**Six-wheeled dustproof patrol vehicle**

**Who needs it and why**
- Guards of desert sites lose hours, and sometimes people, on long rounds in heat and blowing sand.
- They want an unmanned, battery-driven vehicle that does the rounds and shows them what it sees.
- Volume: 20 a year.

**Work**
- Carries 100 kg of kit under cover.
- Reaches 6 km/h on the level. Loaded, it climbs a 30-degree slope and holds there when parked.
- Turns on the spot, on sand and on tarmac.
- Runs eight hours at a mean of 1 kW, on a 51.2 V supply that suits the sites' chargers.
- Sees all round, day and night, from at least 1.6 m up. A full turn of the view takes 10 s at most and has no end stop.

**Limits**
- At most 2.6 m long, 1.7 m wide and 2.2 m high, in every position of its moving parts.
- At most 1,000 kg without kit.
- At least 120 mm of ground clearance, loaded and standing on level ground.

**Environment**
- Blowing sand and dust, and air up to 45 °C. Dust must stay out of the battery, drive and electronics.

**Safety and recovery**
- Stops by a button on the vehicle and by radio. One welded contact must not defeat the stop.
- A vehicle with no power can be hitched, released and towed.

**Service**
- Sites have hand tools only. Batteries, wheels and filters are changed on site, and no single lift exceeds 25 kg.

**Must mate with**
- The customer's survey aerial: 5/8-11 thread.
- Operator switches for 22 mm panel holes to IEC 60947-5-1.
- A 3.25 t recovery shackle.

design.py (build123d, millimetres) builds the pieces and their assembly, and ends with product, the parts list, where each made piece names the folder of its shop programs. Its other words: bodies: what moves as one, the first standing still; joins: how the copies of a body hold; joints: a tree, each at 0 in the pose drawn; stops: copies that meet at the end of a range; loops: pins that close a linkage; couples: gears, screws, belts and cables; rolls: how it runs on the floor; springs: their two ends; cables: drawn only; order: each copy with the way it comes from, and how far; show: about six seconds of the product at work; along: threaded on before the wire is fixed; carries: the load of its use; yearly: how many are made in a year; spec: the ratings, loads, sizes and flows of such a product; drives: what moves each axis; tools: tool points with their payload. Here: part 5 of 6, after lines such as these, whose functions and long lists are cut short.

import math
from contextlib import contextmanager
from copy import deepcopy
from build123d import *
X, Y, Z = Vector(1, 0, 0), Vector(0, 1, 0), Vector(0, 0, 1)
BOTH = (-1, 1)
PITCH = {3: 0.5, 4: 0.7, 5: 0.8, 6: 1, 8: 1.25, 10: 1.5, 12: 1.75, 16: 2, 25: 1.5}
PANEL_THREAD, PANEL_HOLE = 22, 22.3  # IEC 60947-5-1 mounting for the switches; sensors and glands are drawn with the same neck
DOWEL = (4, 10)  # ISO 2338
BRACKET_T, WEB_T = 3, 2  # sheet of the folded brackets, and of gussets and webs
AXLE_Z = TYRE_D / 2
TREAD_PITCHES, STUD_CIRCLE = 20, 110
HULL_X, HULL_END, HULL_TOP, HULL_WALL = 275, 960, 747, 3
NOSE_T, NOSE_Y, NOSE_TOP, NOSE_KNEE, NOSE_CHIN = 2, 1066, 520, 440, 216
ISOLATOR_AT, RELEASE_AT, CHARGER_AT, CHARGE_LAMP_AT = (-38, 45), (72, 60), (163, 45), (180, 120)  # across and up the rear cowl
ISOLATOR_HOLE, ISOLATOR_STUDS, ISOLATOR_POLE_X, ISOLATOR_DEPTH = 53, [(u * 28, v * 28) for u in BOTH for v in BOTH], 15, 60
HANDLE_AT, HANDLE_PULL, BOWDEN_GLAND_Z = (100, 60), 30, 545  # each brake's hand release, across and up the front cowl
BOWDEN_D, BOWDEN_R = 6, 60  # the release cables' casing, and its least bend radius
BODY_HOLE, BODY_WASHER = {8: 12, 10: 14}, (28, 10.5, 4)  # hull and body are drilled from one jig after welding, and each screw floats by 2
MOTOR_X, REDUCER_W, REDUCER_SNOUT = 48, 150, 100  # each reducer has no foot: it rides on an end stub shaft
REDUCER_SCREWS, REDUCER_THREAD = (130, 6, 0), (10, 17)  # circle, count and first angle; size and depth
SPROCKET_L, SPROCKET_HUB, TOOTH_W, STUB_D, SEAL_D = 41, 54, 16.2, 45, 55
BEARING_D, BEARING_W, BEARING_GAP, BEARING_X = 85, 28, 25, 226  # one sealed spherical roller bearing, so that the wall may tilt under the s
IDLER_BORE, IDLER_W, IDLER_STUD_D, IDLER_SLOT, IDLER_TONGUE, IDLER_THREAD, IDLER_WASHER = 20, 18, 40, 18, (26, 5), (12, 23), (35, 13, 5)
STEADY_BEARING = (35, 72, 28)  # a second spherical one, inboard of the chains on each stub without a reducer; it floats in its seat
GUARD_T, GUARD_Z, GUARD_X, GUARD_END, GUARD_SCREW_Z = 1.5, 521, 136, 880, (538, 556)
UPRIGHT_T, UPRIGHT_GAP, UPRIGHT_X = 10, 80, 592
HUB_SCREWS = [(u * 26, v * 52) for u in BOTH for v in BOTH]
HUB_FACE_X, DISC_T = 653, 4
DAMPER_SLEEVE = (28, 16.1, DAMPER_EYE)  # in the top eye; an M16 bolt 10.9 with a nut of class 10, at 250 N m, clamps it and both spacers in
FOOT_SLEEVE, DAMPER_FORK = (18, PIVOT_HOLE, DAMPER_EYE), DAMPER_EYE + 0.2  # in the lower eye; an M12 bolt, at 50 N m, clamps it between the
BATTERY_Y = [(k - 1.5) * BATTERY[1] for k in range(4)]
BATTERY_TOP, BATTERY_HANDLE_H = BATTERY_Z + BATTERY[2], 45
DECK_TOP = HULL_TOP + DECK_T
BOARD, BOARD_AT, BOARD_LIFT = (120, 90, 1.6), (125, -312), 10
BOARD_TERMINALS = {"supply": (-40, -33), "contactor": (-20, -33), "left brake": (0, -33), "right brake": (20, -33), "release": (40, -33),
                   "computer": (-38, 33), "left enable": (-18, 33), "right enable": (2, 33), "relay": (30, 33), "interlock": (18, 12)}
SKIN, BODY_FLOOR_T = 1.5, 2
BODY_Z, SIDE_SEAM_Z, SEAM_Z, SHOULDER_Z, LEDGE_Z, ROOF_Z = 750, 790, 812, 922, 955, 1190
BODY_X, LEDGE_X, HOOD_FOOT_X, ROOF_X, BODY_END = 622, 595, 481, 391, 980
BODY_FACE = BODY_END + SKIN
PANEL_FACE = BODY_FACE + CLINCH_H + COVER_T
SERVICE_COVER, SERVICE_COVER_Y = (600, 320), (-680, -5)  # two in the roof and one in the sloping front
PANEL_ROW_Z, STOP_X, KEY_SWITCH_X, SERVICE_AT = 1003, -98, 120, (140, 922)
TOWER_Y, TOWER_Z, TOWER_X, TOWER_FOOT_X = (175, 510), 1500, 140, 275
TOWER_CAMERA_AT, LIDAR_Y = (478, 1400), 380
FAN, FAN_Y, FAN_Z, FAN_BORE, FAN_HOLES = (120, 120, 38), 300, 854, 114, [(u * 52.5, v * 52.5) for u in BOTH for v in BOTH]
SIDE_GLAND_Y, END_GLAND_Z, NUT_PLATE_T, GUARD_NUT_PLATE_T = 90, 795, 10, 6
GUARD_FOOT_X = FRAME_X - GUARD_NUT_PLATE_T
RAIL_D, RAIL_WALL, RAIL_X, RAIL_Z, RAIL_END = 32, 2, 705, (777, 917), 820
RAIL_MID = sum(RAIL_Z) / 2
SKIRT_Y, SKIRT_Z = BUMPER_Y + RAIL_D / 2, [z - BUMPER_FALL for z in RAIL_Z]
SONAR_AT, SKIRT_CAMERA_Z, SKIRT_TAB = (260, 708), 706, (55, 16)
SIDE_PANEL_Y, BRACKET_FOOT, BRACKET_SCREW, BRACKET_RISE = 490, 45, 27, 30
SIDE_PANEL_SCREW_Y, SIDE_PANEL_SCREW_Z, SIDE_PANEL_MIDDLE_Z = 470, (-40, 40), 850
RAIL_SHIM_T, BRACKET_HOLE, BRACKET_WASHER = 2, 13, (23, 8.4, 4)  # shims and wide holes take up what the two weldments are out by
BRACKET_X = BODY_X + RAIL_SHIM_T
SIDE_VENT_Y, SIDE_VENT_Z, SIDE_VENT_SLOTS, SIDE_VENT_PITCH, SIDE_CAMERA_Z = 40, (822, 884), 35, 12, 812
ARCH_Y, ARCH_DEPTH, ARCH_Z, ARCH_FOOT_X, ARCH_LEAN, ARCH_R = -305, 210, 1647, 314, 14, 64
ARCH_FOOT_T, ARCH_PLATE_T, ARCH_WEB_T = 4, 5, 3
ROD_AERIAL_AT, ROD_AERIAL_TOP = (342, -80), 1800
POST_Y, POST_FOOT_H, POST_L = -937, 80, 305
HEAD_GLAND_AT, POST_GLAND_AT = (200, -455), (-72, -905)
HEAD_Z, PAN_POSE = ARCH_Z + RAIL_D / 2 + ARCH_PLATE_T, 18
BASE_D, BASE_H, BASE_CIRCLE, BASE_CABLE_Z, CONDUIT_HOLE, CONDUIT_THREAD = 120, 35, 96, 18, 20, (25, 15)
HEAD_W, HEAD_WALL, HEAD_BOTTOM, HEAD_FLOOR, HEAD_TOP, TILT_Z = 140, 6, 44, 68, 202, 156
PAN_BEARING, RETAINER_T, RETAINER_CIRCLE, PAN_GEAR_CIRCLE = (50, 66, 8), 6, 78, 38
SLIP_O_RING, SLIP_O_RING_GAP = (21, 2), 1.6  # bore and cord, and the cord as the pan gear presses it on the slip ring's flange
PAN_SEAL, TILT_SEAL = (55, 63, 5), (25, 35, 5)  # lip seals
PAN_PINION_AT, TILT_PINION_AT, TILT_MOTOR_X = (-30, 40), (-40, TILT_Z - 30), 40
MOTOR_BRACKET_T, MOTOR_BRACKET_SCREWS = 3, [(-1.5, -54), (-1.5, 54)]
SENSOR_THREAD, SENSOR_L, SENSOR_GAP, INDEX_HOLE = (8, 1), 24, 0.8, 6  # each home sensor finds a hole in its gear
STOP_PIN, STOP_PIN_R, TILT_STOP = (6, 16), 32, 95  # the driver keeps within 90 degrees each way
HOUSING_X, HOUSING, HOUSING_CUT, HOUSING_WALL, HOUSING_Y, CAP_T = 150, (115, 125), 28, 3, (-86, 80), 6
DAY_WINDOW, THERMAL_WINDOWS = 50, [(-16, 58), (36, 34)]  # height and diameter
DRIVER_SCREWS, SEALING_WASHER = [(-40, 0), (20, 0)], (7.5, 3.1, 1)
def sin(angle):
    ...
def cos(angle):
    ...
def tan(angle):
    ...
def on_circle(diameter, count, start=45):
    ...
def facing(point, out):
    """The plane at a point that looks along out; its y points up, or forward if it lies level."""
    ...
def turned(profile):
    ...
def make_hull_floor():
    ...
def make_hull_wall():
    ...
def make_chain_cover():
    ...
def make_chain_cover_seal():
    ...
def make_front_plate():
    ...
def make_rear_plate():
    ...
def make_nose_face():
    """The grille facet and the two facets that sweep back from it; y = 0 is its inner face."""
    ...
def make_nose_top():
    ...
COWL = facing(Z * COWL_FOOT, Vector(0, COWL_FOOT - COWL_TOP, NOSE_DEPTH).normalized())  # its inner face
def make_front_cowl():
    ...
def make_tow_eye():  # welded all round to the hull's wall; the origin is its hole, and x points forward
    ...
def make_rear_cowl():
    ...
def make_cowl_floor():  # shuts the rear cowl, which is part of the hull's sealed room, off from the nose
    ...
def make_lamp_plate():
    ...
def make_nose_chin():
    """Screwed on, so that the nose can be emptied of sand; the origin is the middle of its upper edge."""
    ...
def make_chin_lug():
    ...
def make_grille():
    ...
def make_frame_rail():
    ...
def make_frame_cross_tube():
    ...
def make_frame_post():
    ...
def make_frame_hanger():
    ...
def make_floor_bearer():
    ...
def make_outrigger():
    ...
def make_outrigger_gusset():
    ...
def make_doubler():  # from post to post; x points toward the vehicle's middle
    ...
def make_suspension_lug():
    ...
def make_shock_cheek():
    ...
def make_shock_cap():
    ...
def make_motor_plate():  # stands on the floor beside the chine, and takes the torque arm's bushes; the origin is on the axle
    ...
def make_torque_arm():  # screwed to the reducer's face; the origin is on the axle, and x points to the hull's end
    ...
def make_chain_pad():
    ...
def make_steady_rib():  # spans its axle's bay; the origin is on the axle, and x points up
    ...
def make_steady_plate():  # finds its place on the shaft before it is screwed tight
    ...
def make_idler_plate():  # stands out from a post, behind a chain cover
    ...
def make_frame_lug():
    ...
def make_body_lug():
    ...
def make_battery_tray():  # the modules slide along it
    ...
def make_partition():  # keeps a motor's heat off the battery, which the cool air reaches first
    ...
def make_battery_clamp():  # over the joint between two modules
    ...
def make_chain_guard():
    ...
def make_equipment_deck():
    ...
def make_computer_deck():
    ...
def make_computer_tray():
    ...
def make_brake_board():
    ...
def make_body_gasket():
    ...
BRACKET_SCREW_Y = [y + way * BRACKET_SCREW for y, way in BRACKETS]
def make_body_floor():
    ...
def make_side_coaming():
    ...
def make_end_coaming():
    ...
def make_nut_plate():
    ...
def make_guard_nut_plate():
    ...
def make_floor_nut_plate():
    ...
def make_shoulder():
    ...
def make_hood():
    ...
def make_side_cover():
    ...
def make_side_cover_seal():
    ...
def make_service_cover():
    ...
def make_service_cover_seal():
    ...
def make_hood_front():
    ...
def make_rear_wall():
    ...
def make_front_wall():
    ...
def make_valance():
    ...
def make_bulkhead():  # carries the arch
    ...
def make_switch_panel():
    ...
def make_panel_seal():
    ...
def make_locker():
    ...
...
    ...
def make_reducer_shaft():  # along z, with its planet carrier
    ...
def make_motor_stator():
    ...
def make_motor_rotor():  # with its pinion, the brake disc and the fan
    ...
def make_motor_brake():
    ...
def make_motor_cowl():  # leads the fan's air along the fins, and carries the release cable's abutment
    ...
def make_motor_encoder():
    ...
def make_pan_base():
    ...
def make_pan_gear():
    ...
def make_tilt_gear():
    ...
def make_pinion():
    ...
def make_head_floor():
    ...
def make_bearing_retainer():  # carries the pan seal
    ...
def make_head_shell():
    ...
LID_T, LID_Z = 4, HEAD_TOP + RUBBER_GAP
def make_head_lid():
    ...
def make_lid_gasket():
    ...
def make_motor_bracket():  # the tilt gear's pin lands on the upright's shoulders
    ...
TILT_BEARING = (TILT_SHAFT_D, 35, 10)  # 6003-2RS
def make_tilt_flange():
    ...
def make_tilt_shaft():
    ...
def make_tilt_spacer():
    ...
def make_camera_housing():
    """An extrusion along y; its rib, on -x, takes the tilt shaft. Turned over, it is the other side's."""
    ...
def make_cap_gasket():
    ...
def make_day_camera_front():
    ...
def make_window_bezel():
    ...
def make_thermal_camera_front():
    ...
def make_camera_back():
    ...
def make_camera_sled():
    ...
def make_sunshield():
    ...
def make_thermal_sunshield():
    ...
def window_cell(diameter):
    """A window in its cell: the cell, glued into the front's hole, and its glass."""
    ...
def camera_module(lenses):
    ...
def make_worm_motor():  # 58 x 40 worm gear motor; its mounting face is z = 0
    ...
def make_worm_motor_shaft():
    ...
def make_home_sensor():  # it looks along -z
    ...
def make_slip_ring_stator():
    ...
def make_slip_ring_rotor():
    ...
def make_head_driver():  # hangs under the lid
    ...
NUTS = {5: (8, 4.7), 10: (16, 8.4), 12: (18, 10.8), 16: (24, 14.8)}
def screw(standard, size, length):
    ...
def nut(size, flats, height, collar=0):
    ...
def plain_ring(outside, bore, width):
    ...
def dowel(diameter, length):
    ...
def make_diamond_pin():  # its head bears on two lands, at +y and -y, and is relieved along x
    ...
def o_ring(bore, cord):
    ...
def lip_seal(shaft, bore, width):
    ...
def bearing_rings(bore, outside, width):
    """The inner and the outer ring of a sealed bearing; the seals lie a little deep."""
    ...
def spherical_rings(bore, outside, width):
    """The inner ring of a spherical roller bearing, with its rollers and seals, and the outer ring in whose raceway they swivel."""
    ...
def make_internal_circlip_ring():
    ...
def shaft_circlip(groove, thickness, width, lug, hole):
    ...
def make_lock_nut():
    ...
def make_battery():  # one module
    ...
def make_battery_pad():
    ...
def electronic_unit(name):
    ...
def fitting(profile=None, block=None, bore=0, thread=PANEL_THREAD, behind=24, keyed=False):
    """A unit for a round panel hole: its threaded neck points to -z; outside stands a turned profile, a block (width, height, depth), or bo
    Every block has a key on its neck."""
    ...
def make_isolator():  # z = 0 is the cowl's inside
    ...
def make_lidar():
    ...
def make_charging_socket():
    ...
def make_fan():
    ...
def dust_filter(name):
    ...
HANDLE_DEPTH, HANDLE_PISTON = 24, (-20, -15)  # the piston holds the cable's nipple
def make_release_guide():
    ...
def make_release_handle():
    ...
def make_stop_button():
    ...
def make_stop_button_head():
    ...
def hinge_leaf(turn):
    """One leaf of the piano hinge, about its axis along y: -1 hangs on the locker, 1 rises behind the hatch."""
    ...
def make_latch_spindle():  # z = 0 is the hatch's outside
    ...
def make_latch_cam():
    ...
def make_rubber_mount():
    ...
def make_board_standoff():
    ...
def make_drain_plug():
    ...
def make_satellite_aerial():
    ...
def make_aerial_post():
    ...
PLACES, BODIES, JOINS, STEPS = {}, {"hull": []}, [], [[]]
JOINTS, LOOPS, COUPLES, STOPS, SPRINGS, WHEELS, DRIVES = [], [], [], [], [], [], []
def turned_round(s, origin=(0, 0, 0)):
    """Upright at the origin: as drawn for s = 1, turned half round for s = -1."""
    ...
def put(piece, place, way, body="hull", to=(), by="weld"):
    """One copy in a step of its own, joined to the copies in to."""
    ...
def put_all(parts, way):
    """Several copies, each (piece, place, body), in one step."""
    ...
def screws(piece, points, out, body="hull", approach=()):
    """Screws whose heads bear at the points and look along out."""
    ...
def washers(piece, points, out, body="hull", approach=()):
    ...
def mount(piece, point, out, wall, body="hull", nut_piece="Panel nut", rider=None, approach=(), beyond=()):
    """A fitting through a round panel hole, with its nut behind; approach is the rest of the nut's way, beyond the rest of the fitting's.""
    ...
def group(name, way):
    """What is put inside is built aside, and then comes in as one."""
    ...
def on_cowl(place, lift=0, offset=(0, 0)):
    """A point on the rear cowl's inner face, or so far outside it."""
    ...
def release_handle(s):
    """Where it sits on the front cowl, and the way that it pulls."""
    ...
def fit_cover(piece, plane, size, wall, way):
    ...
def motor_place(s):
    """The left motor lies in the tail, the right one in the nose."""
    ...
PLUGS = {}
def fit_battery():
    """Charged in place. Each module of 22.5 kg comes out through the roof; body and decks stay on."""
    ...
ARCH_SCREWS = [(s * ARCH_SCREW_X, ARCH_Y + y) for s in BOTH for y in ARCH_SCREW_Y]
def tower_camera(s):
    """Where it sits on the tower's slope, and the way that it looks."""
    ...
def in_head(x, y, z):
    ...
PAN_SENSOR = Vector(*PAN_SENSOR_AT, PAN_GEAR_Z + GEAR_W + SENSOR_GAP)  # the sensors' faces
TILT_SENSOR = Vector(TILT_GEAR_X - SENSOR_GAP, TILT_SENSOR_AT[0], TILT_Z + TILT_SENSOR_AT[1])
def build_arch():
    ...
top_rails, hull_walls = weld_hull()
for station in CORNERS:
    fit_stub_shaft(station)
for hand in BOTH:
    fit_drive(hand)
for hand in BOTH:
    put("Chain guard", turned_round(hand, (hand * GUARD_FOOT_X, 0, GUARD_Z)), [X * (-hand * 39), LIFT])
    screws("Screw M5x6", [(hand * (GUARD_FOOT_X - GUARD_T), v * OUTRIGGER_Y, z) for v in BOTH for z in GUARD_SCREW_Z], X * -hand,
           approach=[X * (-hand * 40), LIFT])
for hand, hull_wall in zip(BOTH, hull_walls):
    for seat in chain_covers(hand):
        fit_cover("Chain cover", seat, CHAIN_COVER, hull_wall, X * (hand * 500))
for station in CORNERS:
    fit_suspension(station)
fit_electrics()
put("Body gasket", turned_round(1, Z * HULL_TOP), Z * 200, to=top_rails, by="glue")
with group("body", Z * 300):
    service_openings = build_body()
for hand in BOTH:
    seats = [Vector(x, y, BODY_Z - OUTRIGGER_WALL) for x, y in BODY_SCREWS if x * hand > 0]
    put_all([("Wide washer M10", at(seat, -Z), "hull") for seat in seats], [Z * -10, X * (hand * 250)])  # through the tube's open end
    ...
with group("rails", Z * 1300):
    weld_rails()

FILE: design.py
for hand in BOTH:
    put_all([("Rail shim", Location(facing((hand * BODY_X, y, RAIL_MID), X * hand)), "hull") for y in BRACKET_SCREW_Y], Z * 200)
    seats = [Vector(hand * (BRACKET_X + BRACKET_T), y, RAIL_MID + v * BRACKET_RISE) for y in BRACKET_SCREW_Y for v in BOTH]
    washers("Wide washer M8", seats, X * hand)
    screws("Screw M8x20", [seat + X * (hand * BRACKET_WASHER[2]) for seat in seats], X * hand)
    with group(f"{'left' if hand < 0 else 'right'} side panel", X * (hand * 150)):
        put("Side panel", turned_round(hand, X * (hand * RAIL_X)), X)
        mount("Small camera", Vector(hand * (RAIL_X + RAIL_D / 2 + SKIN), 0, SIDE_CAMERA_Z), X * hand, SKIN)
    seats = [(0, SIDE_PANEL_MIDDLE_Z), *[(v * SIDE_PANEL_SCREW_Y, RAIL_MID + z) for v in BOTH for z in SIDE_PANEL_SCREW_Z]]
    screws("Button screw M5x8", [(hand * (RAIL_X + RAIL_D / 2 + SKIN), y, z) for y, z in seats], X * hand)
with group("arch", Z * 100):
    build_arch()
screws("Screw M8x16", [(x, y, ROOF_Z + ARCH_FOOT_T) for x, y in ARCH_SCREWS], Z)
fit_battery()
for seat, skin in service_openings:
    fit_cover("Service cover", seat, SERVICE_COVER, skin, [seat.z_dir * 440, Y * math.copysign(900, seat.origin.Y - ARCH_Y)])


# ---------------------------------------------------------------- Harness
# Each line is one cable with all its cores; the thick ones are looms in a sleeve. The ties and clips that hold them every 200 mm are left out

CABLES, BEND = [], 3.6  # bend radius in diameters


def cable(d, colour, *corners, bodies=("hull",), radius=None):
    """A cable along straight runs with round bends; the last of bodies carries all further corners."""
    corners = [Vector(p) for p in corners]
    ways = [(b - a).normalized() for a, b in zip(corners, corners[1:])]
    on = lambda k: bodies[min(k, len(bodies) - 1)]
    through = [[on(0), corners[0], ways[0]]]
    for k, (corner, before, after) in enumerate(zip(corners[1:], ways, ways[1:]), 1):
        reach = (radius or BEND * d) * tan(before.get_angle(after) / 2)
        through += [[on(k), corner - before * reach, before], [on(k), corner + after * reach, after]] if reach > 0.5 else [[on(k), corner, after]]
    CABLES.append({"d": d, "finish": f"{colour} rubber", "through": [*through, [on(len(corners)), corners[-1], ways[-1]]]})


def lead(d, colour, source, target, level, elbow=0, lane=None):
    """From each end's corners straight up or down to a level, and across: direct, first along y (elbow 1) or x (-1), or along y in a lane at that x."""
    a, b = Vector(source[-1]), Vector(target[-1])
    turn = [(lane, a.Y, level), (lane, b.Y, level)] if lane else [(a.X, b.Y, level)] * (elbow > 0) + [(b.X, a.Y, level)] * (elbow < 0)
    cable(d, colour, *source, (a.X, a.Y, level), *turn, (b.X, b.Y, level), *reversed(target))


def plug(unit, k):
    return [PLUGS[unit if unit in PLUGS else f"{unit}-1"][k]]


def from_battery(module, name, level, x, y):
    """From an outer module's terminal, out from under its deck."""
    start, = plug(f"module {module}", name)
    return [start, (start.X, start.Y, level), (x, y, level)]


def on_board(name):
    return [Vector(*BOARD_AT, DECK_TOP + BOARD_LIFT + BOARD[2]) + Vector(BOARD_TERMINALS[name])]


def behind(point, out, depth, run):
    """From the back of a fitting, straight on."""
    return [Vector(point) - out * depth, Vector(point) - out * (depth + run)]


def in_tail(place, depth, run, offset=(0, 0)):
    return behind(on_cowl(place, NOSE_T, offset), COWL.z_dir, depth, run)


def from_isolator(s):
    return in_tail(ISOLATOR_AT, NOSE_T + ISOLATOR_DEPTH, 120, (s * ISOLATOR_POLE_X, 0))


def in_panel(x, depth, z=PANEL_ROW_Z):
    return behind((x, -PANEL_FACE, z), -Y, depth, 50)


def on_motor(s, *corners):
    return [(motor_place(s) * Pos(p)).position for p in corners]


def from_motor(s):
    return on_motor(s, (0, TERMINAL_BOX_Y, 95))


def from_brake(s):
    return on_motor(s, (-73, BRAKE_TO + 20, 0), (-100, BRAKE_TO + 20, 0), (-100, TERMINAL_BOX_Y - 10, 0))


def from_encoder(s):
    return on_motor(s, (-29, COWL_TO - 14, 0), (-115, COWL_TO - 14, 0), (-115, TERMINAL_BOX_Y - 10, 0))


def from_skirt(s, x):
    """From the sonar on the left or right (x = -1, 1) or the camera (0), through the gland in the valance."""
    start, y = Vector(x * SONAR_AT[0], s * (SKIRT_Y + SKIN - 24), SONAR_AT[1] if x else SKIRT_CAMERA_Z), s * (BODY_FACE + 55)
    lane, z = 3 * x, END_GLAND_Z + (2 if x else -3.2)
    return [start, (start.X, y, start.Z), *[(start.X, y, z)] * abs(x), (lane, y, z), (lane, s * (BODY_END - (90, 40, 65)[x]), z)]


def from_side(s):
    x = s * (BODY_X + 48)
    return [(s * (RAIL_X + RAIL_D / 2 + SKIN - 24), 0, SIDE_CAMERA_Z), (x, 0, SIDE_CAMERA_Z), (x, s * SIDE_GLAND_Y, SIDE_CAMERA_Z),
            (s * (BODY_X - 60), s * SIDE_GLAND_Y, SIDE_CAMERA_Z)]


def from_fan(u, v):
    return behind((u * BODY_X, v * FAN_Y, FAN_Z), X * u, SKIN + FAN[2] - 2, 30)


def from_rod_aerial(s):
    return [(s * ROD_AERIAL_AT[0], ROD_AERIAL_AT[1], ROOF_Z - 24)]


CONDUIT_Z = HEAD_Z + BASE_CABLE_Z
CONDUIT = [(0, ARCH_Y, CONDUIT_Z), (0, HEAD_GLAND_AT[1] - 5, CONDUIT_Z), (62, HEAD_GLAND_AT[1] - 5, 1590), (140, HEAD_GLAND_AT[1], 1350),
           (*HEAD_GLAND_AT, 1262)]

AERIAL_LOOP = [(-32, POST_Y, ROOF_Z + POST_FOOT_H + POST_L - 44), (-36, POST_Y, 1400), (-28, -955, 1328),
               *[(66 + 48 * sin(a), a / 6 - 962, 1280 + 42 * cos(a)) for a in range(0, 241, 24)], (0, -910, 1326), (*POST_GLAND_AT, 1280)]
LEFT, RIGHT = "Motor controller-1", "Motor controller-2"
LINK_Z, DATA_LINK_Z = BATTERY_TOP + 82, BATTERY_TOP + 57  # over the battery's clamps
HARNESS = [  # diameter, colour, from, to, level, elbow, lane; all keep clear of the way by which the battery's modules lift out
    (18, "red", from_battery(1, "plus", LINK_Z, 160, -235), plug("Fuse box", 12), 925, 0),
    (18, "black", from_battery(4, "minus", LINK_Z, 160, 235), plug("Fuse box", 13), 915, 0),
    (18, "red", from_isolator(-1), plug("Fuse box", 1), 875, 0),
    (18, "red", from_isolator(1), plug("Fuse box", 3), 875, 0),
    (18, "red", plug("Fuse box", 2), plug("Line contactor", 1), 905, 0),
    (18, "red", plug("Line contactor", 0), plug("Contactor", 5), 905, 0),
    (11, "red", plug("Contactor", 0), plug(LEFT, 3), 880, 0),
    (11, "red", plug("Contactor", 1), plug(RIGHT, 3), 960, 1),
    (11, "black", plug("Fuse box", 7), plug(LEFT, 2), 880, 0),
    (11, "black", plug("Fuse box", 6), plug(RIGHT, 2), 945, 0),
    (26, "orange", from_motor(-1), plug(LEFT, 0), 950, 0),
    (26, "orange", from_motor(1), plug(RIGHT, 0), 930, 0),
    (18, "blue", in_tail(CHARGER_AT, 30, 150), plug("Fuse box", 4), 875, 0),
    (4, "blue", in_tail(CHARGE_LAMP_AT, 24 - SKIN, 125, (6, 0)), plug("Fuse box", 5), 825, 0),
    (19, "black", CONDUIT, plug("Head junction", 0), 1095, 0),
    (7, "grey", plug("Fuse box", 11), in_panel(KEY_SWITCH_X, 45), 940, 0),
    (4, "grey", plug("Fuse box", 9), in_panel(0, 24), 895, 0),
    (7, "grey", plug("Fuse box", 8), plug("Converter 24 V", 1), 845, 0),
    (7, "grey", plug("Fuse box", 0), plug("Converter 12 V", 1), 835, 0),
    (6, "grey", plug("Fuse box", 10), plug("Fan controller", 6), 920, 0),
    (6, "grey", plug("Converter 24 V", 2), on_board("supply"), 830, 0),
    (6, "grey", plug("Converter 24 V", 0), plug("Head junction", 3), 830, 1),
    (6, "grey", plug("Converter 12 V", 0), plug("Computer", 1), 870, 0),
    (6, "yellow", in_panel(STOP_X, 45), plug("Safety relay", 1), 925, 0),
    (5, "yellow", plug("Stop receiver", 1), plug("Safety relay", 4), 875, -1),
    (6, "yellow", plug("Safety relay", 7), on_board("relay"), 865, 0),
    (6, "yellow", plug("Safety relay", 6), plug("Head junction", 1), 885, 1),
    (6, "yellow", plug("Safety relay", 3), plug("Line contactor", 2), 865, 0),
    (5, "yellow", plug("Safety relay", 2), plug("Contactor", 3), 875, 0),
    (6, "yellow", plug("Safety relay", 0), plug(LEFT, 5), 880, 0),
    (6, "yellow", plug("Safety relay", 5), plug(RIGHT, 5), 875, 1),
    (5, "yellow", on_board("contactor"), plug("Contactor", 4), 855, 0),
    (4, "yellow", on_board("left enable"), plug(LEFT, 6), 855, 0),
    (4, "yellow", on_board("right enable"), plug(RIGHT, 6), 865, 1),
    (5, "yellow", on_board("release"), in_tail(RELEASE_AT, 24, 130, (-4, 0)), 910, 0),
    (5, "yellow", on_board("interlock"), in_tail(CHARGER_AT, 30, 130, (16, 0)), 790, 0, 220),
    (6, "black", on_board("left brake"), from_brake(-1), 890, -1),
    (6, "black", on_board("right brake"), from_brake(1), 955, 1),
    (4, "black", from_fan(-1, -1), plug("Fan controller", 3), 895, 0),
    (4, "black", from_fan(-1, 1), plug("Fan controller", 7), 820, 1),
    (4, "black", from_fan(1, -1), plug("Fan controller", 2), 885, 0),
    (4, "black", from_fan(1, 1), plug("Fan controller", 0), 820, 0),
    (5, "grey", on_board("computer"), plug("Computer", 7), 875, -1),
    (5, "grey", plug("Satellite receiver", 1), plug("Computer", 17), 865, 0),
    (6, "green", from_encoder(-1), plug(LEFT, 1), 875, 0),
    (6, "green", from_encoder(1), plug(RIGHT, 1), 885, 0),
    (5, "purple", plug("Computer", 6), plug(LEFT, 4), 885, 0),
    (5, "purple", plug(LEFT, 7), plug(RIGHT, 4), 855, -1),
    (5, "purple", plug("Computer", 9), plug("Inertial sensor", 1), 865, 0),
    (5, "purple", plug("Inertial sensor", 0), plug("Fan controller", 4), 830, 0),
    (5, "purple", plug("Fan controller", 5), from_battery(4, "data in", DATA_LINK_Z, 60, 245), 845, 0),
    (5, "blue", plug("Head junction", 2), plug("Computer", 4), 865, 0),
    (5, "blue", plug("Radio", 1), plug("Computer", 12), 865, 0),
    (5, "blue", in_panel(SERVICE_AT[0], 24, SERVICE_AT[1]), plug("Computer", 3), 970, 1),
    (6, "blue", [(0, LIDAR_Y, TOWER_Z - 24)], plug("Computer", 14), 1010, 0),
    (4, "black", behind(*tower_camera(-1), 24, 40), plug("Computer", 16), 1090, 0),
    (4, "black", behind(*tower_camera(1), 24, 40), plug("Computer", 19), 985, 0),
    (4, "black", from_side(-1), plug("Computer", 10), 865, 0),
    (4, "black", from_side(1), plug("Computer", 8), 875, 0),
    (4, "black", from_skirt(-1, -1), plug("Computer", 2), 865, -1),
    (4, "black", from_skirt(-1, 0), plug("Computer", 5), 870, -1),
    (4, "black", from_skirt(-1, 1), plug("Computer", 0), 865, -1),
    (4, "black", from_skirt(1, -1), plug("Computer", 18), 865, 0),
    (4, "black", from_skirt(1, 0), plug("Computer", 13), 865, 0),
    (4, "black", from_skirt(1, 1), plug("Computer", 15), 885, 0),
    (5, "black", from_rod_aerial(-1), plug("Radio", 0), 1035, 0),
    (5, "black", from_rod_aerial(1), plug("Stop receiver", 0), 940, 0),
    (5, "black", AERIAL_LOOP, plug("Satellite receiver", 0), 1100, 0),
]
for row in HARNESS:
    lead(*row)
for number in range(1, len(BATTERY_Y)):  # the modules in series, and their data line, which climbs over the middle link
    rear, front = f"module {number}", f"module {number + 1}"
    lead(18, "black", plug(rear, "minus"), plug(front, "plus"), LINK_Z)
    lead(5, "purple", plug(front, "data out"), plug(rear, "data in"), DATA_LINK_Z if number % 2 else LINK_Z + 20)
for hand in BOTH:  # the Bowden cables: through the front plate, above the chain guard, and through the abutment to the brake's lever
    seat, pull = release_handle(hand)
    lever, drop = on_motor(hand, (0, BRAKE_LEVER_Y - 3, BRAKE_LEVER_Z), (0, COWL_TO - BOWDEN_R, BRAKE_LEVER_Z))
    side_x, high = hand * (GUARD_FOOT_X - 12), GUARD_Z + 70
    cable(BOWDEN_D, "black", seat - pull * HANDLE_DEPTH, seat - pull * ((seat.Z - BOWDEN_GLAND_Z) / pull.Z), (seat.X, HULL_END - 60, BOWDEN_GLAND_Z),
          (side_x, HULL_END - 160, high), (side_x, drop.Y, high), (drop.X, drop.Y, high), drop, lever, radius=BOWDEN_R)

cable(4, "yellow", *in_tail(RELEASE_AT, 24, 26, (4, 0)), *reversed(in_tail(CHARGER_AT, 30, 20, (-16, 0))))  # key and pilot contact in series
DRIVER_Z, ROTOR_TOP = LID_Z - 19, HEAD_FLOOR + MOTOR_BRACKET_T
for d, corners in ((4, [(0, 0, ROTOR_TOP), (0, 0, ROTOR_TOP + 40), (-12, -27, TILT_Z - 5), (-12, -27, DRIVER_Z)]),
                   (3, [(PAN_PINION_AT[0], -27, ROTOR_TOP + 32.3), (PAN_PINION_AT[0], -27, DRIVER_Z)]),
                   (3, [(TILT_MOTOR_X - 16.5, 27, TILT_PINION_AT[1] + 15.8), (TILT_MOTOR_X - 16.5, 27, DRIVER_Z)]),
                   (3, [PAN_SENSOR + Z * SENSOR_L, PAN_SENSOR + Z * (SENSOR_L + 12), (-5, -27, PAN_SENSOR.Z + SENSOR_L + 12), (-5, -27, DRIVER_Z)]),
                   (3, [TILT_SENSOR - X * SENSOR_L, TILT_SENSOR - X * (SENSOR_L + 14), (10, 25, DRIVER_Z)])):
    cable(d, "grey", *[in_head(*p) for p in corners], bodies=("head",))
for hand in BOTH:  # in a slack loop into the hollow tilt shaft, and along it to each camera
    corners = [(hand * 35 - 8, 0, LID_Z - 9.6), (hand * 35 - 8, 0, TILT_Z + 23), (hand * 5 - 8, 0, TILT_Z + 23), (hand * 5 - 8, 0, TILT_Z),
               (hand * (HOUSING_X - 25), 0, TILT_Z)]
    cable(3, "blue", *[in_head(*p) for p in corners], bodies=("head", "head", "tilt"))


def copies(piece, shape):
    return [place * shape for place in PLACES[piece]]


if __name__ == "__main__":
    assembly = Compound(children=[
        *copies("Hull floor", make_hull_floor()),  # Hull floor
        *copies("Floor bearer", make_floor_bearer()),  # Floor bearer
        *copies("Motor plate", make_motor_plate()),  # Motor plate
        *copies("Steady rib", make_steady_rib()),  # Steady rib
        *copies("Battery tray", make_battery_tray()),  # Battery tray
        *copies("Hull wall", make_hull_wall()),  # Hull wall
        *copies("Clinch nut M5", turned([(2.5, -0.9), (3.2, -0.9), (3.2, 0), (4.35, 0), (4.35, 2), (2.5, 2)])),  # Clinch nut M5
        *copies("Frame rail", make_frame_rail()),  # Frame rail
        *copies("Frame post", make_frame_post()),  # Frame post
        *copies("Frame hanger", make_frame_hanger()),  # Frame hanger
        *copies("Idler plate", make_idler_plate()),  # Idler plate
        *copies("Guard nut plate", make_guard_nut_plate()),  # Guard nut plate
        *copies("Frame lug", make_frame_lug()),  # Frame lug
        *copies("Outrigger", make_outrigger()),  # Outrigger
        *copies("Outrigger gusset", make_outrigger_gusset()),  # Outrigger gusset
        *copies("Body lug", make_body_lug()),  # Body lug
        *copies("Tow eye", make_tow_eye()),  # Tow eye
        *copies("Doubler", make_doubler()),  # Doubler
        *copies("Shock cheek", make_shock_cheek()),  # Shock cheek
        *copies("Shock cap", make_shock_cap()),  # Shock cap
        *copies("Suspension lug", make_suspension_lug()),  # Suspension lug
        *copies("Frame cross tube", make_frame_cross_tube()),  # Frame cross tube
        *copies("Rear plate", make_rear_plate()),  # Rear plate
        *copies("Clinch nut M4", turned([(2, -0.9), (2.7, -0.9), (2.7, 0), (3.95, 0), (3.95, 2), (2, 2)])),  # Clinch nut M4
        *copies("Nose face", make_nose_face()),  # Nose face
        *copies("Chin lug", make_chin_lug()),  # Chin lug
        *copies("Nose top", make_nose_top()),  # Nose top
        *copies("Cowl floor", make_cowl_floor()),  # Cowl floor
        *copies("Rear cowl", make_rear_cowl()),  # Rear cowl
        *copies("Clinch stud", turned([(0, 0), (2.5, 0), (2.5, 15.4), (1.9, 16), (0, 16)])),  # Clinch stud
        *copies("Front plate", make_front_plate()),  # Front plate
        *copies("Front cowl", make_front_cowl()),  # Front cowl
        *copies("Nose chin", make_nose_chin()),  # Nose chin
        *copies("Button screw M5x8", screw("ISO7380", 5, 8)),  # Button screw M5x8
        *copies("Vent filter", dust_filter("Vent filter")),  # Vent filter
        *copies("Grille", make_grille()),  # Grille
        *copies("Drain plug", make_drain_plug()),  # Drain plug
        *copies("Chain pad", make_chain_pad()),  # Chain pad
        *copies("Release guide", make_release_guide()),  # Release guide
        *copies("Release handle", make_release_handle()),  # Release handle
        *copies("Isolator", make_isolator()),  # Isolator
        *copies("Lock nut M5", nut(5, *NUTS[5], 1.5)),  # Lock nut M5
        *copies("Panel nut", nut(PANEL_THREAD, 27, 6)),  # Panel nut
        *copies("Brake release switch", fitting([(14, 0), (14, 8), (7, 12), (6, 36)], keyed=True)),  # Brake release switch
        *copies("Lamp plate", make_lamp_plate()),  # Lamp plate
        *copies("Charge lamp", fitting(block=(36, 28, 14))),  # Charge lamp
        *copies("Charging socket", make_charging_socket()),  # Charging socket
        *copies("Screw M4x10", screw("ISO4762", 4, 10)),  # Screw M4x10
        *copies("Cartridge", make_cartridge()),  # Cartridge
        *copies("Stub bearing outer ring", spherical_rings(STUB_D, BEARING_D, BEARING_W)[1]),  # Stub bearing outer ring
        *copies("Stub bearing inner ring", spherical_rings(STUB_D, BEARING_D, BEARING_W)[0]),  # Stub bearing inner ring
        *copies("Inner bearing spacer", make_inner_bearing_spacer()),  # Inner bearing spacer
        *copies("Circlip", make_internal_circlip_ring()),  # Circlip
        *copies("Shaft seal", lip_seal(SEAL_D, BEARING_D, 8)),  # Shaft seal
        *copies("Driven stub shaft", make_driven_stub_shaft()),  # Driven stub shaft
        *copies("Spline seal", make_spline_seal()),  # Spline seal
        *copies("Screw M10x25", screw("ISO4762", 10, 25)),  # Screw M10x25
        *copies("Axle sprocket", make_axle_sprocket()),  # Axle sprocket
        *copies("Sprocket circlip", shaft_circlip(*SPROCKET_CLIP)),  # Sprocket circlip
        *copies("Steady spacer", make_steady_spacer()),  # Steady spacer
        *copies("Steady plate", make_steady_plate()),  # Steady plate
        *copies("Steady bearing outer ring", spherical_rings(*STEADY_BEARING)[1]),  # Steady bearing outer ring
        *copies("Steady bearing inner ring", spherical_rings(*STEADY_BEARING)[0]),  # Steady bearing inner ring
        *copies("Screw M12x25", screw("ISO4762", 12, 25)),  # Screw M12x25
        *copies("Screw M12x30", screw("ISO4762", 12, 30)),  # Screw M12x30
        *copies("Shaft nut", make_lock_nut()),  # Shaft nut
        *copies("Stub shaft", make_stub_shaft()),  # Stub shaft
        *copies("Sprocket spacer", make_sprocket_spacer()),  # Sprocket spacer
        *copies("Reducer case", make_reducer_case()),  # Reducer case
        *copies("Reducer shaft", make_reducer_shaft()),  # Reducer shaft
        *copies("Motor stator", make_motor_stator()),  # Motor stator
        *copies("Motor rotor", make_motor_rotor()),  # Motor rotor
        *copies("Motor brake", make_motor_brake()),  # Motor brake
        *copies("Motor cowl", make_motor_cowl()),  # Motor cowl
        *copies("Motor encoder", make_motor_encoder()),  # Motor encoder
        *copies("Torque arm", make_torque_arm()),  # Torque arm
        *copies("Torque bush", make_torque_bush()),  # Torque bush
        *copies("Screw M16x50", screw("ISO4762", 16, 50)),  # Screw M16x50
        *copies("Axle chain", make_axle_chain()),  # Axle chain
        *copies("Idler bearing", make_idler_bearing()),  # Idler bearing
        *copies("Idler", make_idler()),  # Idler
        *copies("Short idler stud", make_short_idler_stud()),  # Short idler stud
        *copies("Idler circlip", shaft_circlip(*IDLER_CLIP)),  # Idler circlip
        *copies("Idler washer", plain_ring(*IDLER_WASHER)),  # Idler washer
        *copies("Lock nut M12", nut(12, *NUTS[12], 3.6)),  # Lock nut M12
        *copies("Long idler stud", make_long_idler_stud()),  # Long idler stud
        *copies("Chain guard", make_chain_guard()),  # Chain guard
        *copies("Screw M5x6", screw("ISO4762", 5, 6)),  # Screw M5x6
        *copies("Chain cover seal", make_chain_cover_seal()),  # Chain cover seal
        *copies("Chain cover", make_chain_cover()),  # Chain cover
        *copies("Toe link", make_toe_link()),  # Toe link
        *copies("Toe ball", make_toe_ball()),  # Toe ball
        *copies("Screw M10x35", screw("ISO4762", 10, 35)),  # Screw M10x35
        *copies("Lock nut M10", nut(10, *NUTS[10], 3)),  # Lock nut M10
        *copies("Inner sleeve", make_inner_sleeve()),  # Inner sleeve
        *copies("Short wishbone leg", make_short_wishbone_leg()),  # Short wishbone leg
        *copies("Long wishbone leg", make_long_wishbone_leg()),  # Long wishbone leg
        *copies("Outer sleeve", make_outer_sleeve()),  # Outer sleeve
        *copies("Pivot bush", make_pivot_bush()),  # Pivot bush
        *copies("Inner pivot tube", make_inner_pivot_tube()),  # Inner pivot tube
        *copies("Outer pivot tube", make_outer_pivot_tube()),  # Outer pivot tube
        *copies("Screw M12x240", screw("ISO4762", 12, 240)),  # Screw M12x240
        *copies("Wishbone rib", make_wishbone_rib()),  # Wishbone rib
        *copies("Damper saddle", make_damper_saddle()),  # Damper saddle
        *copies("Damper lug", make_damper_lug()),  # Damper lug
        *copies("Inner yoke", make_inner_yoke()),  # Inner yoke
        *copies("Joint cross", make_joint_cross()),  # Joint cross
        *copies("Half-shaft", make_half_shaft()),  # Half-shaft
        *copies("Outer yoke", make_outer_yoke()),  # Outer yoke
        *copies("Upright web", make_upright_web()),  # Upright web
        *copies("Upright cheek", make_upright_cheek()),  # Upright cheek
        *copies("Hub housing", make_hub_housing()),  # Hub housing
        *copies("Hub", make_hub()),  # Hub
        *copies("Screw M10x20", screw("ISO4762", 10, 20)),  # Screw M10x20
        *copies("Toe spacer", make_toe_spacer()),  # Toe spacer
        *copies("Screw M12x120", screw("ISO4762", 12, 120)),  # Screw M12x120
        *copies("Hub nut", nut(16, *NUTS[16], 4.8)),  # Hub nut
        *copies("Screw M10x60", screw("ISO4762", 10, 60)),  # Screw M10x60
        *copies("Damper tube", make_damper_tube()),  # Damper tube
        *copies("Damper rod", make_damper_rod()),  # Damper rod
        *copies("Damper sleeve", plain_ring(*DAMPER_SLEEVE)),  # Damper sleeve
        *copies("Damper foot sleeve", plain_ring(*FOOT_SLEEVE)),  # Damper foot sleeve
        *copies("Spring", make_spring()),  # Spring
        *copies("Spring collar", make_spring_collar()),  # Spring collar
        *copies("Lock ring", make_lock_ring()),  # Lock ring
        *copies("Damper spacer", make_damper_spacer()),  # Damper spacer
        *copies("Screw M16x120", screw("ISO4762", 16, 120)),  # Screw M16x120
        *copies("Lock nut M16", nut(16, *NUTS[16], 4.8)),  # Lock nut M16
        *copies("Screw M12x50", screw("ISO4762", 12, 50)),  # Screw M12x50
        *copies("Rim", make_rim()),  # Rim
        *copies("Tyre", make_tyre()),  # Tyre
        *copies("Wheel nut", nut(10, *NUTS[10])),  # Wheel nut
        *copies("Battery", make_battery()),  # Battery
        *copies("Battery clamp", make_battery_clamp()),  # Battery clamp
        *copies("Battery pad", make_battery_pad()),  # Battery pad
        *copies("Screw M8x12", screw("ISO4762", 8, 12)),  # Screw M8x12
        *copies("Equipment deck", make_equipment_deck()),  # Equipment deck
        *copies("Computer deck", make_computer_deck()),  # Computer deck
        *copies("Partition", make_partition()),  # Partition
        *copies("Screw M8x16", screw("ISO4762", 8, 16)),  # Screw M8x16
        *copies("Motor controller", electronic_unit("Motor controller")),  # Motor controller
        *copies("Screw M5x10", screw("ISO4762", 5, 10)),  # Screw M5x10
        *copies("Contactor", electronic_unit("Contactor")),  # Contactor
        *copies("Line contactor", electronic_unit("Line contactor")),  # Line contactor
        *copies("Fan controller", electronic_unit("Fan controller")),  # Fan controller
        *copies("Fuse box", electronic_unit("Fuse box")),  # Fuse box
        *copies("Converter 24 V", electronic_unit("Converter 24 V")),  # Converter 24 V
        *copies("Converter 12 V", electronic_unit("Converter 12 V")),  # Converter 12 V
        *copies("Safety relay", electronic_unit("Safety relay")),  # Safety relay
        *copies("Stop receiver", electronic_unit("Stop receiver")),  # Stop receiver
        *copies("Inertial sensor", electronic_unit("Inertial sensor")),  # Inertial sensor
        *copies("Head junction", electronic_unit("Head junction")),  # Head junction
        *copies("Board standoff", make_board_standoff()),  # Board standoff
        *copies("Brake board", make_brake_board()),  # Brake board
        *copies("Screw M3x6", screw("ISO4762", 3, 6)),  # Screw M3x6
        *copies("Rubber mount", make_rubber_mount()),  # Rubber mount
        *copies("Computer tray", make_computer_tray()),  # Computer tray
        *copies("Screw M6x10", screw("ISO4762", 6, 10)),  # Screw M6x10
        *copies("Computer", electronic_unit("Computer")),  # Computer
        *copies("Screw M5x8", screw("ISO4762", 5, 8)),  # Screw M5x8
        *copies("Radio", electronic_unit("Radio")),  # Radio
        *copies("Satellite receiver", electronic_unit("Satellite receiver")),  # Satellite receiver
        *copies("Body gasket", make_body_gasket()),  # Body gasket
        *copies("Body floor", make_body_floor()),  # Body floor
        *copies("Floor nut plate", make_floor_nut_plate()),  # Floor nut plate
        *copies("Side coaming", make_side_coaming()),  # Side coaming
        *copies("End coaming", make_end_coaming()),  # End coaming
        *copies("Shoulder", make_shoulder()),  # Shoulder
        *copies("Nut plate", make_nut_plate()),  # Nut plate
        *copies("Bulkhead", make_bulkhead()),  # Bulkhead
        *copies("Hood", make_hood()),  # Hood
        *copies("Hood front", make_hood_front()),  # Hood front
        *copies("Front wall", make_front_wall()),  # Front wall
        *copies("Rear wall", make_rear_wall()),  # Rear wall
        *copies("Tower", make_tower()),  # Tower
        *copies("Valance", make_valance()),  # Valance
        *copies("Tower end", make_tower_end()),  # Tower end
        *copies("Locker", make_locker()),  # Locker
        *copies("Latch keeper", make_latch_keeper()),  # Latch keeper
        *copies("Hatch seal", make_hatch_seal()),  # Hatch seal
        *copies("Hatch", make_hatch()),  # Hatch
        *copies("Hinge fixed leaf", hinge_leaf(-1)),  # Hinge fixed leaf
        *copies("Hinge moving leaf", hinge_leaf(1)),  # Hinge moving leaf
        *copies("Hatch stiffener", make_hatch_stiffener()),  # Hatch stiffener
        *copies("Hatch stay", make_hatch_stay()),  # Hatch stay
        *copies("Latch housing", fitting(block=(60, 35, 6), bore=8.1, behind=13.9)),  # Latch housing
        *copies("Latch spindle", make_latch_spindle()),  # Latch spindle
        *copies("Latch cam", make_latch_cam()),  # Latch cam
        *copies("Latch screw", turned([(0, -6), (1.5, -6), (1.5, 0), (5, 0), (5, 1), (3, 2.5), (0, 2.5)])),  # Latch screw
        *copies("Button screw M4x6", screw("ISO7380", 4, 6)),  # Button screw M4x6
        *copies("Fan", make_fan()),  # Fan
        *copies("Fan filter", dust_filter("Fan filter")),  # Fan filter
        *copies("Gland", fitting([(14, 0), (14, 5), (12, 5), (12, 15), (9, 20)], bore=12, behind=13)),  # Gland
        *copies("Rod aerial", fitting([(14, 0), (14, 50), (7.5, 70), (7.5, ROD_AERIAL_TOP - ROOF_Z - 4), (5, ROD_AERIAL_TOP - ROOF_Z)])),  # Rod aerial
        *copies("Small camera", fitting([(10, 0), (10, 26), (8, 28)], (42, 26, 16))),  # Small camera
        *copies("Lidar pad", make_lidar_pad()),  # Lidar pad
        *copies("Dowel", dowel(*DOWEL)),  # Dowel
        *copies("Diamond pin", make_diamond_pin()),  # Diamond pin
        *copies("Lidar", make_lidar()),  # Lidar
        *copies("Large gland", fitting([(20, 0), (20, 6), (18, 6), (18, 22), (14, 30)], bore=20.2, thread=32, behind=13)),  # Large gland
        *copies("Large gland nut", nut(32, 40, 6)),  # Large gland nut
        *copies("Post foot", make_post_foot()),  # Post foot
        *copies("Aerial post", make_aerial_post()),  # Aerial post
        *copies("Satellite aerial", make_satellite_aerial()),  # Satellite aerial
        *copies("Panel seal", make_panel_seal()),  # Panel seal
        *copies("Switch panel", make_switch_panel()),  # Switch panel
        *copies("Stop button", make_stop_button()),  # Stop button
        *copies("Stop button head", make_stop_button_head()),  # Stop button head
        *copies("Battery gauge", fitting(block=(56, 32, 6))),  # Battery gauge
        *copies("Key switch", fitting([(11, 0), (11, 22), (9, 24)], (32, 30, 8), behind=45)),  # Key switch
        *copies("Service socket", fitting([(13.5, 0), (13.5, 3), (9, 3), (9, 12)])),  # Service socket
        *copies("Side cover seal", make_side_cover_seal()),  # Side cover seal
        *copies("Side cover", make_side_cover()),  # Side cover
        *copies("Wide washer M10", plain_ring(*BODY_WASHER)),  # Wide washer M10
        *copies("Screw M8x25", screw("ISO4762", 8, 25)),  # Screw M8x25
        *copies("Rail bracket", make_rail_bracket()),  # Rail bracket
        *copies("Side rail", make_side_rail()),  # Side rail
        *copies("Panel tab", make_panel_tab()),  # Panel tab
        *copies("Bumper", make_bumper()),  # Bumper
        *copies("Skirt cheek", make_skirt_cheek()),  # Skirt cheek
        *copies("Skirt", make_skirt()),  # Skirt
        *copies("Skirt tab", make_skirt_tab()),  # Skirt tab
        *copies("Sonar", fitting([(14, 0), (14, 3), (12, 5)])),  # Sonar
        *copies("Rail shim", make_rail_shim()),  # Rail shim
        *copies("Wide washer M8", plain_ring(*BRACKET_WASHER)),  # Wide washer M8
        *copies("Side panel", make_side_panel()),  # Side panel
        *copies("Arch web", make_arch_web()),  # Arch web
        *copies("Arch tube", make_arch_tube()),  # Arch tube
        *copies("Arch plate", make_arch_plate()),  # Arch plate
        *copies("Arch foot", make_arch_foot()),  # Arch foot
        *copies("Head floor", make_head_floor()),  # Head floor
        *copies("Pan bearing outer ring", bearing_rings(*PAN_BEARING)[1]),  # Pan bearing outer ring
        *copies("Pan bearing inner ring", bearing_rings(*PAN_BEARING)[0]),  # Pan bearing inner ring
        *copies("Bearing retainer", make_bearing_retainer()),  # Bearing retainer
        *copies("Pan seal", lip_seal(*PAN_SEAL)),  # Pan seal
        *copies("Button screw M4x10", screw("ISO7380", 4, 10)),  # Button screw M4x10
        *copies("Pan base", make_pan_base()),  # Pan base
        *copies("Conduit fitting", fitting([(15, 0), (15, 6), (13, 6), (13, 22)], bore=20.2, thread=25, behind=12.5)),  # Conduit fitting
        *copies("Slip ring stator", make_slip_ring_stator()),  # Slip ring stator
        *copies("Slip ring rotor", make_slip_ring_rotor()),  # Slip ring rotor
        *copies("O-ring", o_ring(*SLIP_O_RING)),  # O-ring
        *copies("Pan gear", make_pan_gear()),  # Pan gear
        *copies("Button screw M4x16", screw("ISO7380", 4, 16)),  # Button screw M4x16
        *copies("Motor bracket", make_motor_bracket()),  # Motor bracket
        *copies("Home sensor", make_home_sensor()),  # Home sensor
        *copies("Sensor nut", nut(SENSOR_THREAD[0], 13, 4)),  # Sensor nut
        *copies("Worm motor", make_worm_motor()),  # Worm motor
        *copies("Worm motor shaft", make_worm_motor_shaft()),  # Worm motor shaft
        *copies("Pinion", make_pinion()),  # Pinion
        *copies("Set screw M3x4", screw("ISO4026", 3, 4)),  # Set screw M3x4
        *copies("Button screw M4x8", screw("ISO7380", 4, 8)),  # Button screw M4x8
        *copies("Screw M5x12", screw("ISO4762", 5, 12)),  # Screw M5x12
        *copies("Head shell", make_head_shell()),  # Head shell
        *copies("Screw M4x14", screw("ISO4762", 4, 14)),  # Screw M4x14
        *copies("Tilt gear", make_tilt_gear()),  # Tilt gear
        *copies("Stop pin", dowel(*STOP_PIN)),  # Stop pin
        *copies("Tilt shaft", make_tilt_shaft()),  # Tilt shaft
        *copies("Set screw M4x6", screw("ISO4026", 4, 6)),  # Set screw M4x6
        *copies("Tilt flange", make_tilt_flange()),  # Tilt flange
        *copies("Button screw M4x12", screw("ISO7380", 4, 12)),  # Button screw M4x12
        *copies("Tilt bearing outer ring", bearing_rings(*TILT_BEARING)[1]),  # Tilt bearing outer ring
        *copies("Tilt bearing inner ring", bearing_rings(*TILT_BEARING)[0]),  # Tilt bearing inner ring
        *copies("Tilt seal", lip_seal(*TILT_SEAL)),  # Tilt seal
        *copies("Tilt spacer", make_tilt_spacer()),  # Tilt spacer
        *copies("Camera housing", make_camera_housing()),  # Camera housing
        *copies("Camera back", make_camera_back()),  # Camera back
        *copies("Cap gasket", make_cap_gasket()),  # Cap gasket
        *copies("Camera sled", make_camera_sled()),  # Camera sled

        *copies("Zoom camera", camera_module([(0, DAY_WINDOW)])),  # Zoom camera
        *copies("Day camera front", make_day_camera_front()),  # Day camera front
        *copies("Window bezel", make_window_bezel()),  # Window bezel
        *copies("Screw M4x8", screw("ISO4762", 4, 8)),  # Screw M4x8
        *copies("Day window cell", window_cell(DAY_WINDOW)[0]),  # Day window cell
        *copies("Day window glass", window_cell(DAY_WINDOW)[1]),  # Day window glass
        *copies("Set screw M5x8", screw("ISO4026", 5, 8)),  # Set screw M5x8
        *copies("Set screw M5x6", screw("ISO4026", 5, 6)),  # Set screw M5x6
        *copies("Sunshield", make_sunshield()),  # Sunshield
        *copies("Thermal sunshield", make_thermal_sunshield()),  # Thermal sunshield
        *copies("Thermal camera", camera_module(THERMAL_WINDOWS)),  # Thermal camera
        *copies("Thermal camera front", make_thermal_camera_front()),  # Thermal camera front
        *copies("Thermal window cell", window_cell(THERMAL_WINDOWS[0][1])[0]),  # Thermal window cell
        *copies("Thermal window glass", window_cell(THERMAL_WINDOWS[0][1])[1]),  # Thermal window glass
        *copies("Lamp window cell", window_cell(THERMAL_WINDOWS[1][1])[0]),  # Lamp window cell
        *copies("Lamp window glass", window_cell(THERMAL_WINDOWS[1][1])[1]),  # Lamp window glass
        *copies("Head lid", make_head_lid()),  # Head lid
        *copies("Lid gasket", make_lid_gasket()),  # Lid gasket
        *copies("Head driver", make_head_driver()),  # Head driver
        *copies("Sealing washer", plain_ring(*SEALING_WASHER)),  # Sealing washer
        *copies("Button screw M3x10", screw("ISO7380", 3, 10)),  # Button screw M3x10
        *copies("Screw M8x20", screw("ISO4762", 8, 20)),  # Screw M8x20
        *copies("Service cover seal", make_service_cover_seal()),  # Service cover seal
        *copies("Service cover", make_service_cover()),  # Service cover
    ])

SAND, TAN, BLACK = "#b9b6a2 paint", "#b3a27c paint", "black paint"
MADE = [  # material, finish, pieces
    ("mild steel S235", SAND, ["Hull floor", "Hull wall", "Front plate", "Rear plate", "Nose face", "Nose top", "Nose chin", "Chin lug",
        "Grille", "Frame rail", "Frame cross tube", "Frame post", "Floor bearer", "Outrigger", "Doubler",
        "Shock cheek", "Shock cap", "Motor plate", "Steady rib", "Idler plate", "Frame lug", "Body lug",
        "Frame hanger", "Side rail", "Bumper", "Rail bracket", "Nut plate", "Guard nut plate", "Floor nut plate",
        "Arch tube", "Arch web", "Arch plate", "Arch foot", "Rear cowl", "Front cowl", "Cowl floor",
        "Latch keeper", "Hatch stay", "Lidar pad", "Panel tab", "Skirt tab"]),
    ("structural steel S355", SAND, ["Tow eye"]),
    ("steel DC01", SAND, ["Body floor", "Shoulder", "Hood", "Hood front", "Rear wall", "Front wall", "Valance", "Bulkhead",
        "Switch panel", "Locker", "Hatch", "Tower", "Tower end", "Side panel", "Skirt", "Skirt cheek",
        "Service cover", "Side cover", "Chain cover", "Side coaming", "End coaming", "Hatch stiffener", "Lamp plate"]),
    ("mild steel S235", BLACK, ["Outrigger gusset", "Battery tray", "Battery clamp", "Steady plate"]),
    ("structural steel S355", BLACK, ["Suspension lug", "Inner sleeve", "Outer sleeve", "Short wishbone leg", "Long wishbone leg", "Wishbone rib",
        "Damper saddle", "Damper lug", "Upright cheek", "Upright web"]),
    ("structural steel S355", "zinc steel", ["Inner pivot tube", "Outer pivot tube"]),
    ("steel C45", BLACK, ["Cartridge"]),
    ("galvanised steel DX51D", "zinc steel", ["Rail shim"]),
    ("steel C45", "blackened steel", ["Inner bearing spacer", "Sprocket spacer", "Steady spacer", "Pinion",
        "Short idler stud", "Long idler stud"]),
    ("alloy steel 42CrMo4", "blackened steel", ["Stub shaft", "Driven stub shaft"]),
    ("steel C45", "zinc steel", ["Damper spacer"]),
    ("free-cutting steel 11SMnPb30", "zinc steel", ["Toe spacer"]),
    ("spring steel", BLACK, ["Spring"]),
    ("acetal (POM)", "black plastic", ["Pivot bush"]),
    ("aluminium 6061-T6", "anodised aluminium", ["Spring collar", "Lock ring", "Post foot", "Bearing retainer", "Tilt spacer"]),
    ("aluminium 6061-T6", "aluminium", ["Torque arm"]),
    ("aluminium 6061-T6", BLACK, ["Pan base"]),
    ("aluminium 6061-T6", TAN, ["Head floor", "Head lid", "Tilt flange", "Day camera front", "Thermal camera front", "Camera back"]),
    ("aluminium 6063-T6", TAN, ["Head shell", "Camera housing"]),
    ("aluminium 5052-H32", TAN, ["Sunshield", "Thermal sunshield", "Window bezel"]),
    ("aluminium 5052-H32", "aluminium", ["Equipment deck", "Computer deck", "Partition", "Chain guard", "Computer tray", "Motor bracket", "Camera sled"]),
    ("brass C360", "brass", ["Pan gear", "Tilt gear"]),
    ("stainless steel 303", "stainless steel", ["Tilt shaft"]),
    ("foam", "black foam", ["Body gasket", "Hatch seal", "Panel seal", "Service cover seal", "Side cover seal", "Chain cover seal", "Spline seal"]),
    ("rubber NBR", "black rubber", ["Chain pad"]),
    ("rubber EPDM", "black rubber", ["Lid gasket", "Cap gasket"]),
    ("FR4", "green", ["Brake board"]),
]
SCREW_STANDARDS = {"Screw": "ISO4762", "Button screw": "ISO7380", "Set screw": "ISO4026"}


def bought(name, material, finish, grams, *threads, **more):
    return {"bought": name, "material": material, "finish": finish, "grams": grams, **({"threads": list(threads)} if threads else {}), **more}


def thread(male, size, start, end, pitch=None):
    return {"male": male, "d": size, "pitch": pitch or PITCH[size], "from": list(start), "to": list(end)}


def bores(size, points, z0, z1):
    return [thread(False, size, (x, y, z0), (x, y, z1)) for x, y in points]


def travel(distance):
    """Both motors drive the vehicle straight ahead."""
    return {"roll": distance, **{entry["joint"]: -math.degrees(distance / AXLE_Z) for entry in DRIVES if "stub" in entry["joint"]}}


NECK = thread(True, PANEL_THREAD, (0, 0, 0), (0, 0, -12), 1.5)
GEAR_MOTOR = ("fan-cooled brushless brake motor 48 V 5 kW 3000 rpm, 16 N m, with thermistor, 24 V 24 N m spring brake with hand release and armature switch, "
              "1024-line encoder and shaft-mounted bevel planetary gearbox 50:1, 1300 N m, hollow shaft ISO 14 8 x 36 x 42")
HALF_SHAFT = "half-shaft with two universal joints and boots, 230 between centres, 1400 N m, hardened splines ISO 14 6 x 28 x 34"
HUB_UNIT = "bolt-on wheel hub unit 4 x 110 with double-row angular contact bearing"
WHEEL = "all-terrain wheel, steel rim 12 x 8, 4 x 110, with tubeless mud tyre 25 x 10-12"
DAMPER = "coil-over damper, 238 between eyes, stroke 42, threaded body, PTFE-lined eyes on steel sleeves, for M16 at the top and M12 below"
WORM_MOTOR = "worm gear motor 24 V 30 rpm, 1.8 N m, 58 x 40, shaft 8 mm, with Hall encoder"
LATCH, HINGE = "quarter-turn compression latch, 22 mm hole, IP65", "piano hinge 32 x 1, 480 long"
STOP_BUTTON = "red mushroom stop switch 24 V 6 A, 34 mm head, latching, two break contacts, 22 mm hole"
SLIP_RING = "capsule slip ring 22 mm, 12 ways of 2 A, with Ethernet"
HAND_RELEASE = "twist-lock T-handle with key lock and Bowden cable, 300 N, 30 mm pull, 22 mm hole"
STUB_BEARING_UNIT = "sealed spherical roller bearing BS2-2209-2RS, 45 x 85 x 28"
STEADY_BEARING_UNIT = "sealed spherical roller bearing BS2-2207-2RS, 35 x 72 x 28"
PAN_BEARING_UNIT = "thin section bearing 50 x 66 x 8, four-point, sealed both sides, 5 kN"
IDLER, TOE_LINK = "idler sprocket 16B-1, 12 teeth, with sealed ball bearing, bore 20", "tie rod with two M10 rod ends, 230 between centres"

product = {
    "name": "Six-wheeled dustproof patrol vehicle",
    "yearly": 20,
    "pieces": {
        **{name: {"folder": name.lower().replace(" ", "_"), "material": material, "finish": finish} for material, finish, names in MADE for name in names},
        **{name: {"bought": f"{SCREW_STANDARDS[kind]} M{size}"} for name in PLACES for kind, _, size in [name.rpartition(" M")] if kind in SCREW_STANDARDS},
        "Clinch nut M5": {"bought": "CLINCH M5"},
        "Clinch nut M4": {"bought": "CLINCH M4"},
        "Clinch stud": {"bought": "STUD M5x16"},
        "Lock nut M5": {"bought": "ISO7040 M5"},
        "Dowel": {"bought": "ISO2338 4x10"},
        "Diamond pin": bought("diamond locating pin, head 4 g6, shank 6 p6, 10 long, hardened", "stainless steel 420", "stainless steel", 1.5),
        "Vent filter": bought("pleated dust filter cassette 400 x 124 x 45 in a gasketed frame, 80 Pa at 280 m3/h", "ABS", "black plastic", 320),
        "Release guide": bought(HAND_RELEASE, "steel", "zinc steel", 120, NECK),
        "Release handle": bought(HAND_RELEASE, "steel", "black plastic", 70),
        "Drain plug": bought("screw plug DIN 908 M16 x 1.5 with sealing ring", "steel", "zinc steel", 22, thread(True, 16, (0, 0, 0), (0, 0, -12), 1.5)),
        "Isolator": bought("battery isolator switch 60 V 350 A, 600 A for 5 minutes, two M10 studs, 53 mm hole, IP67", "PA6", "black plastic", 350),
        "Panel nut": bought("panel lock nut M22 x 1.5", "brass", "nickel", 9, thread(False, PANEL_THREAD, (0, 0, 0), (0, 0, 6), 1.5)),
        "Brake release switch": bought("key switch 24 V 5 A for towing, one make and one break contact, 22 mm hole, IP65", "PA6", "black plastic", 50, NECK),
        "Charge lamp": bought("charge indicator 48 V, 22 mm hole, IP65", "PA6", "black plastic", 25, NECK),
        "Charging socket": bought("charging socket 60 V 63 A with spring lid and a pilot contact that the plug opens, IP67", "PA6", "#1d3570 plastic", 220),
        "Stub bearing outer ring": bought(STUB_BEARING_UNIT, "bearing steel 100Cr6", "bright steel", 270),
        "Stub bearing inner ring": bought(STUB_BEARING_UNIT, "bearing steel 100Cr6", "bright steel", 400),
        "Steady bearing outer ring": bought(STEADY_BEARING_UNIT, "bearing steel 100Cr6", "bright steel", 220),
        "Steady bearing inner ring": bought(STEADY_BEARING_UNIT, "bearing steel 100Cr6", "bright steel", 300),
        "Circlip": bought("bore circlip DIN 472 85 x 3, groove 88.5 x 3.15", "spring steel", "blackened spring steel", 30, flexible=True),
        "Sprocket circlip": bought("shaft circlip DIN 471 42 x 1.75, groove 39.5 x 1.85", "spring steel", "blackened spring steel", 6.5, flexible=True),
        "Idler circlip": bought("shaft circlip DIN 471 20 x 1.2, groove 19 x 1.3", "spring steel", "blackened spring steel", 1.3, flexible=True),
        "Shaft seal": bought("double-lip shaft seal 55 x 85 x 8", "rubber NBR", "black rubber", 42),
        "Axle sprocket": bought("sprocket 16B-1, 23 teeth, hardened, splined hub ISO 14 8 x 36 x 42", "steel C45", "steel", 3400),
        "Shaft nut": bought("self-locking shaft nut KM6, M30 x 1.5", "steel", "blackened steel", 43, thread(False, 30, (0, 0, 0), (0, 0, 7), 1.5)),
        "Reducer case": bought(GEAR_MOTOR, "aluminium", "dark grey paint", 9700,
                               *[thread(False, REDUCER_THREAD[0], (REDUCER_W / 2, y, z), (REDUCER_W / 2 - REDUCER_THREAD[1], y, z))
                                 for y, z in on_circle(*REDUCER_SCREWS)]),
        "Reducer shaft": bought(GEAR_MOTOR, "steel", "steel", 8300),
        "Motor stator": bought(GEAR_MOTOR, "steel", "black paint", 10500),
        "Motor rotor": bought(GEAR_MOTOR, "steel", "steel", 4500),
        "Motor brake": bought(GEAR_MOTOR, "steel", "zinc steel", 4000),
        "Motor cowl": bought(GEAR_MOTOR, "steel", "black paint", 500),
        "Motor encoder": bought(GEAR_MOTOR, "aluminium", "black plastic", 200),
        "Torque bush": bought("rubber-metal bush 16 x 50 x 30/34, 8 kN radial", "steel", "zinc steel", 260),
        "Axle chain": bought("roller chain 16B-1, simplex, 90 pitches, 60 kN, with sintered oil-filled bushes", "steel", "grey steel", 6200),
        "Idler bearing": bought(IDLER, "bearing steel 100Cr6", "bright steel", 120),
        "Idler": bought(IDLER, "steel C45", "steel", 720),
        "Idler washer": bought("hardened washer DIN 6340 13 x 35 x 5", "steel", "blackened steel", 32),
        "Lock nut M12": {"bought": "ISO7040 M12"},
        "Lock nut M16": {"bought": "ISO7040 M16"},
        "Toe link": bought(TOE_LINK, "steel", "chrome", 350),
        "Toe ball": bought(TOE_LINK, "bearing steel 100Cr6", "bright steel", 17),
        "Lock nut M10": {"bought": "ISO7040 M10"},
        "Inner yoke": bought(HALF_SHAFT, "steel", "blackened steel", 560),
        "Joint cross": bought(HALF_SHAFT, "steel", "steel", 280),
        "Half-shaft": bought(HALF_SHAFT, "steel", "black paint", 1650),
        "Outer yoke": bought(HALF_SHAFT, "steel", "blackened steel", 750, thread(True, 16, *[(0, 0, z) for z in AXLE_THREAD], 2)),
        "Hub housing": bought(HUB_UNIT, "steel", "blackened steel", 1300, *bores(10, [(z, y) for y, z in HUB_SCREWS], 0, 12)),
        "Hub": bought(HUB_UNIT, "steel", "zinc steel", 1500, *[thread(True, 10, (x, y, HUB_FACE_X - UPRIGHT_X - UPRIGHT_T),
                                                                      (x, y, HUB_FACE_X - UPRIGHT_X - UPRIGHT_T + 22), 1.25)
                                                               for x, y in on_circle(STUD_CIRCLE, 4)]),
        "Hub nut": {"bought": "ISO7040 M16"},
        "Damper tube": bought(DAMPER, "steel", "black paint", 620, thread(True, DAMPER_THREAD[0], (0, 0, 28), (0, 0, 80), DAMPER_THREAD[1])),
        "Damper rod": bought(DAMPER, "steel", "blackened steel", 420),
        "Damper sleeve": bought(DAMPER, "steel", "bright steel", 75),
        "Damper foot sleeve": bought(DAMPER, "steel", "bright steel", 26),
        "Rim": bought(WHEEL, "steel", "#a89c80 paint", 4600),
        "Tyre": bought(WHEEL, "rubber NR", "black rubber", 10000),
        "Wheel nut": {"bought": "ISO4032 M10x1.25"},
        "Battery": bought("lithium iron phosphate battery module 12.8 V 200 Ah with management, cell protection and thermistors, CAN, steel case", "steel",
                          "#2a3f66 paint", 22500),
        "Battery pad": bought("self-adhesive rubber buffer 30 x 15, 50 Shore A", "rubber NR", "black rubber", 12),
        "Motor controller": bought("brushless motor controller 48 V, 120 A rated, 200 A peak, CAN in and out, enable input, two-channel safe torque off",
                                   "aluminium", "aluminium", 3200),
        "Contactor": bought("sealed contactor 60 V 500 A, coil 24 V, with mirror contact, precharge and two 150 A branch fuses", "aluminium",
                            "black plastic", 850),
        "Line contactor": bought("sealed contactor 60 V 500 A, coil 24 V, with mirror contact and coil suppressor", "aluminium", "black plastic", 550),
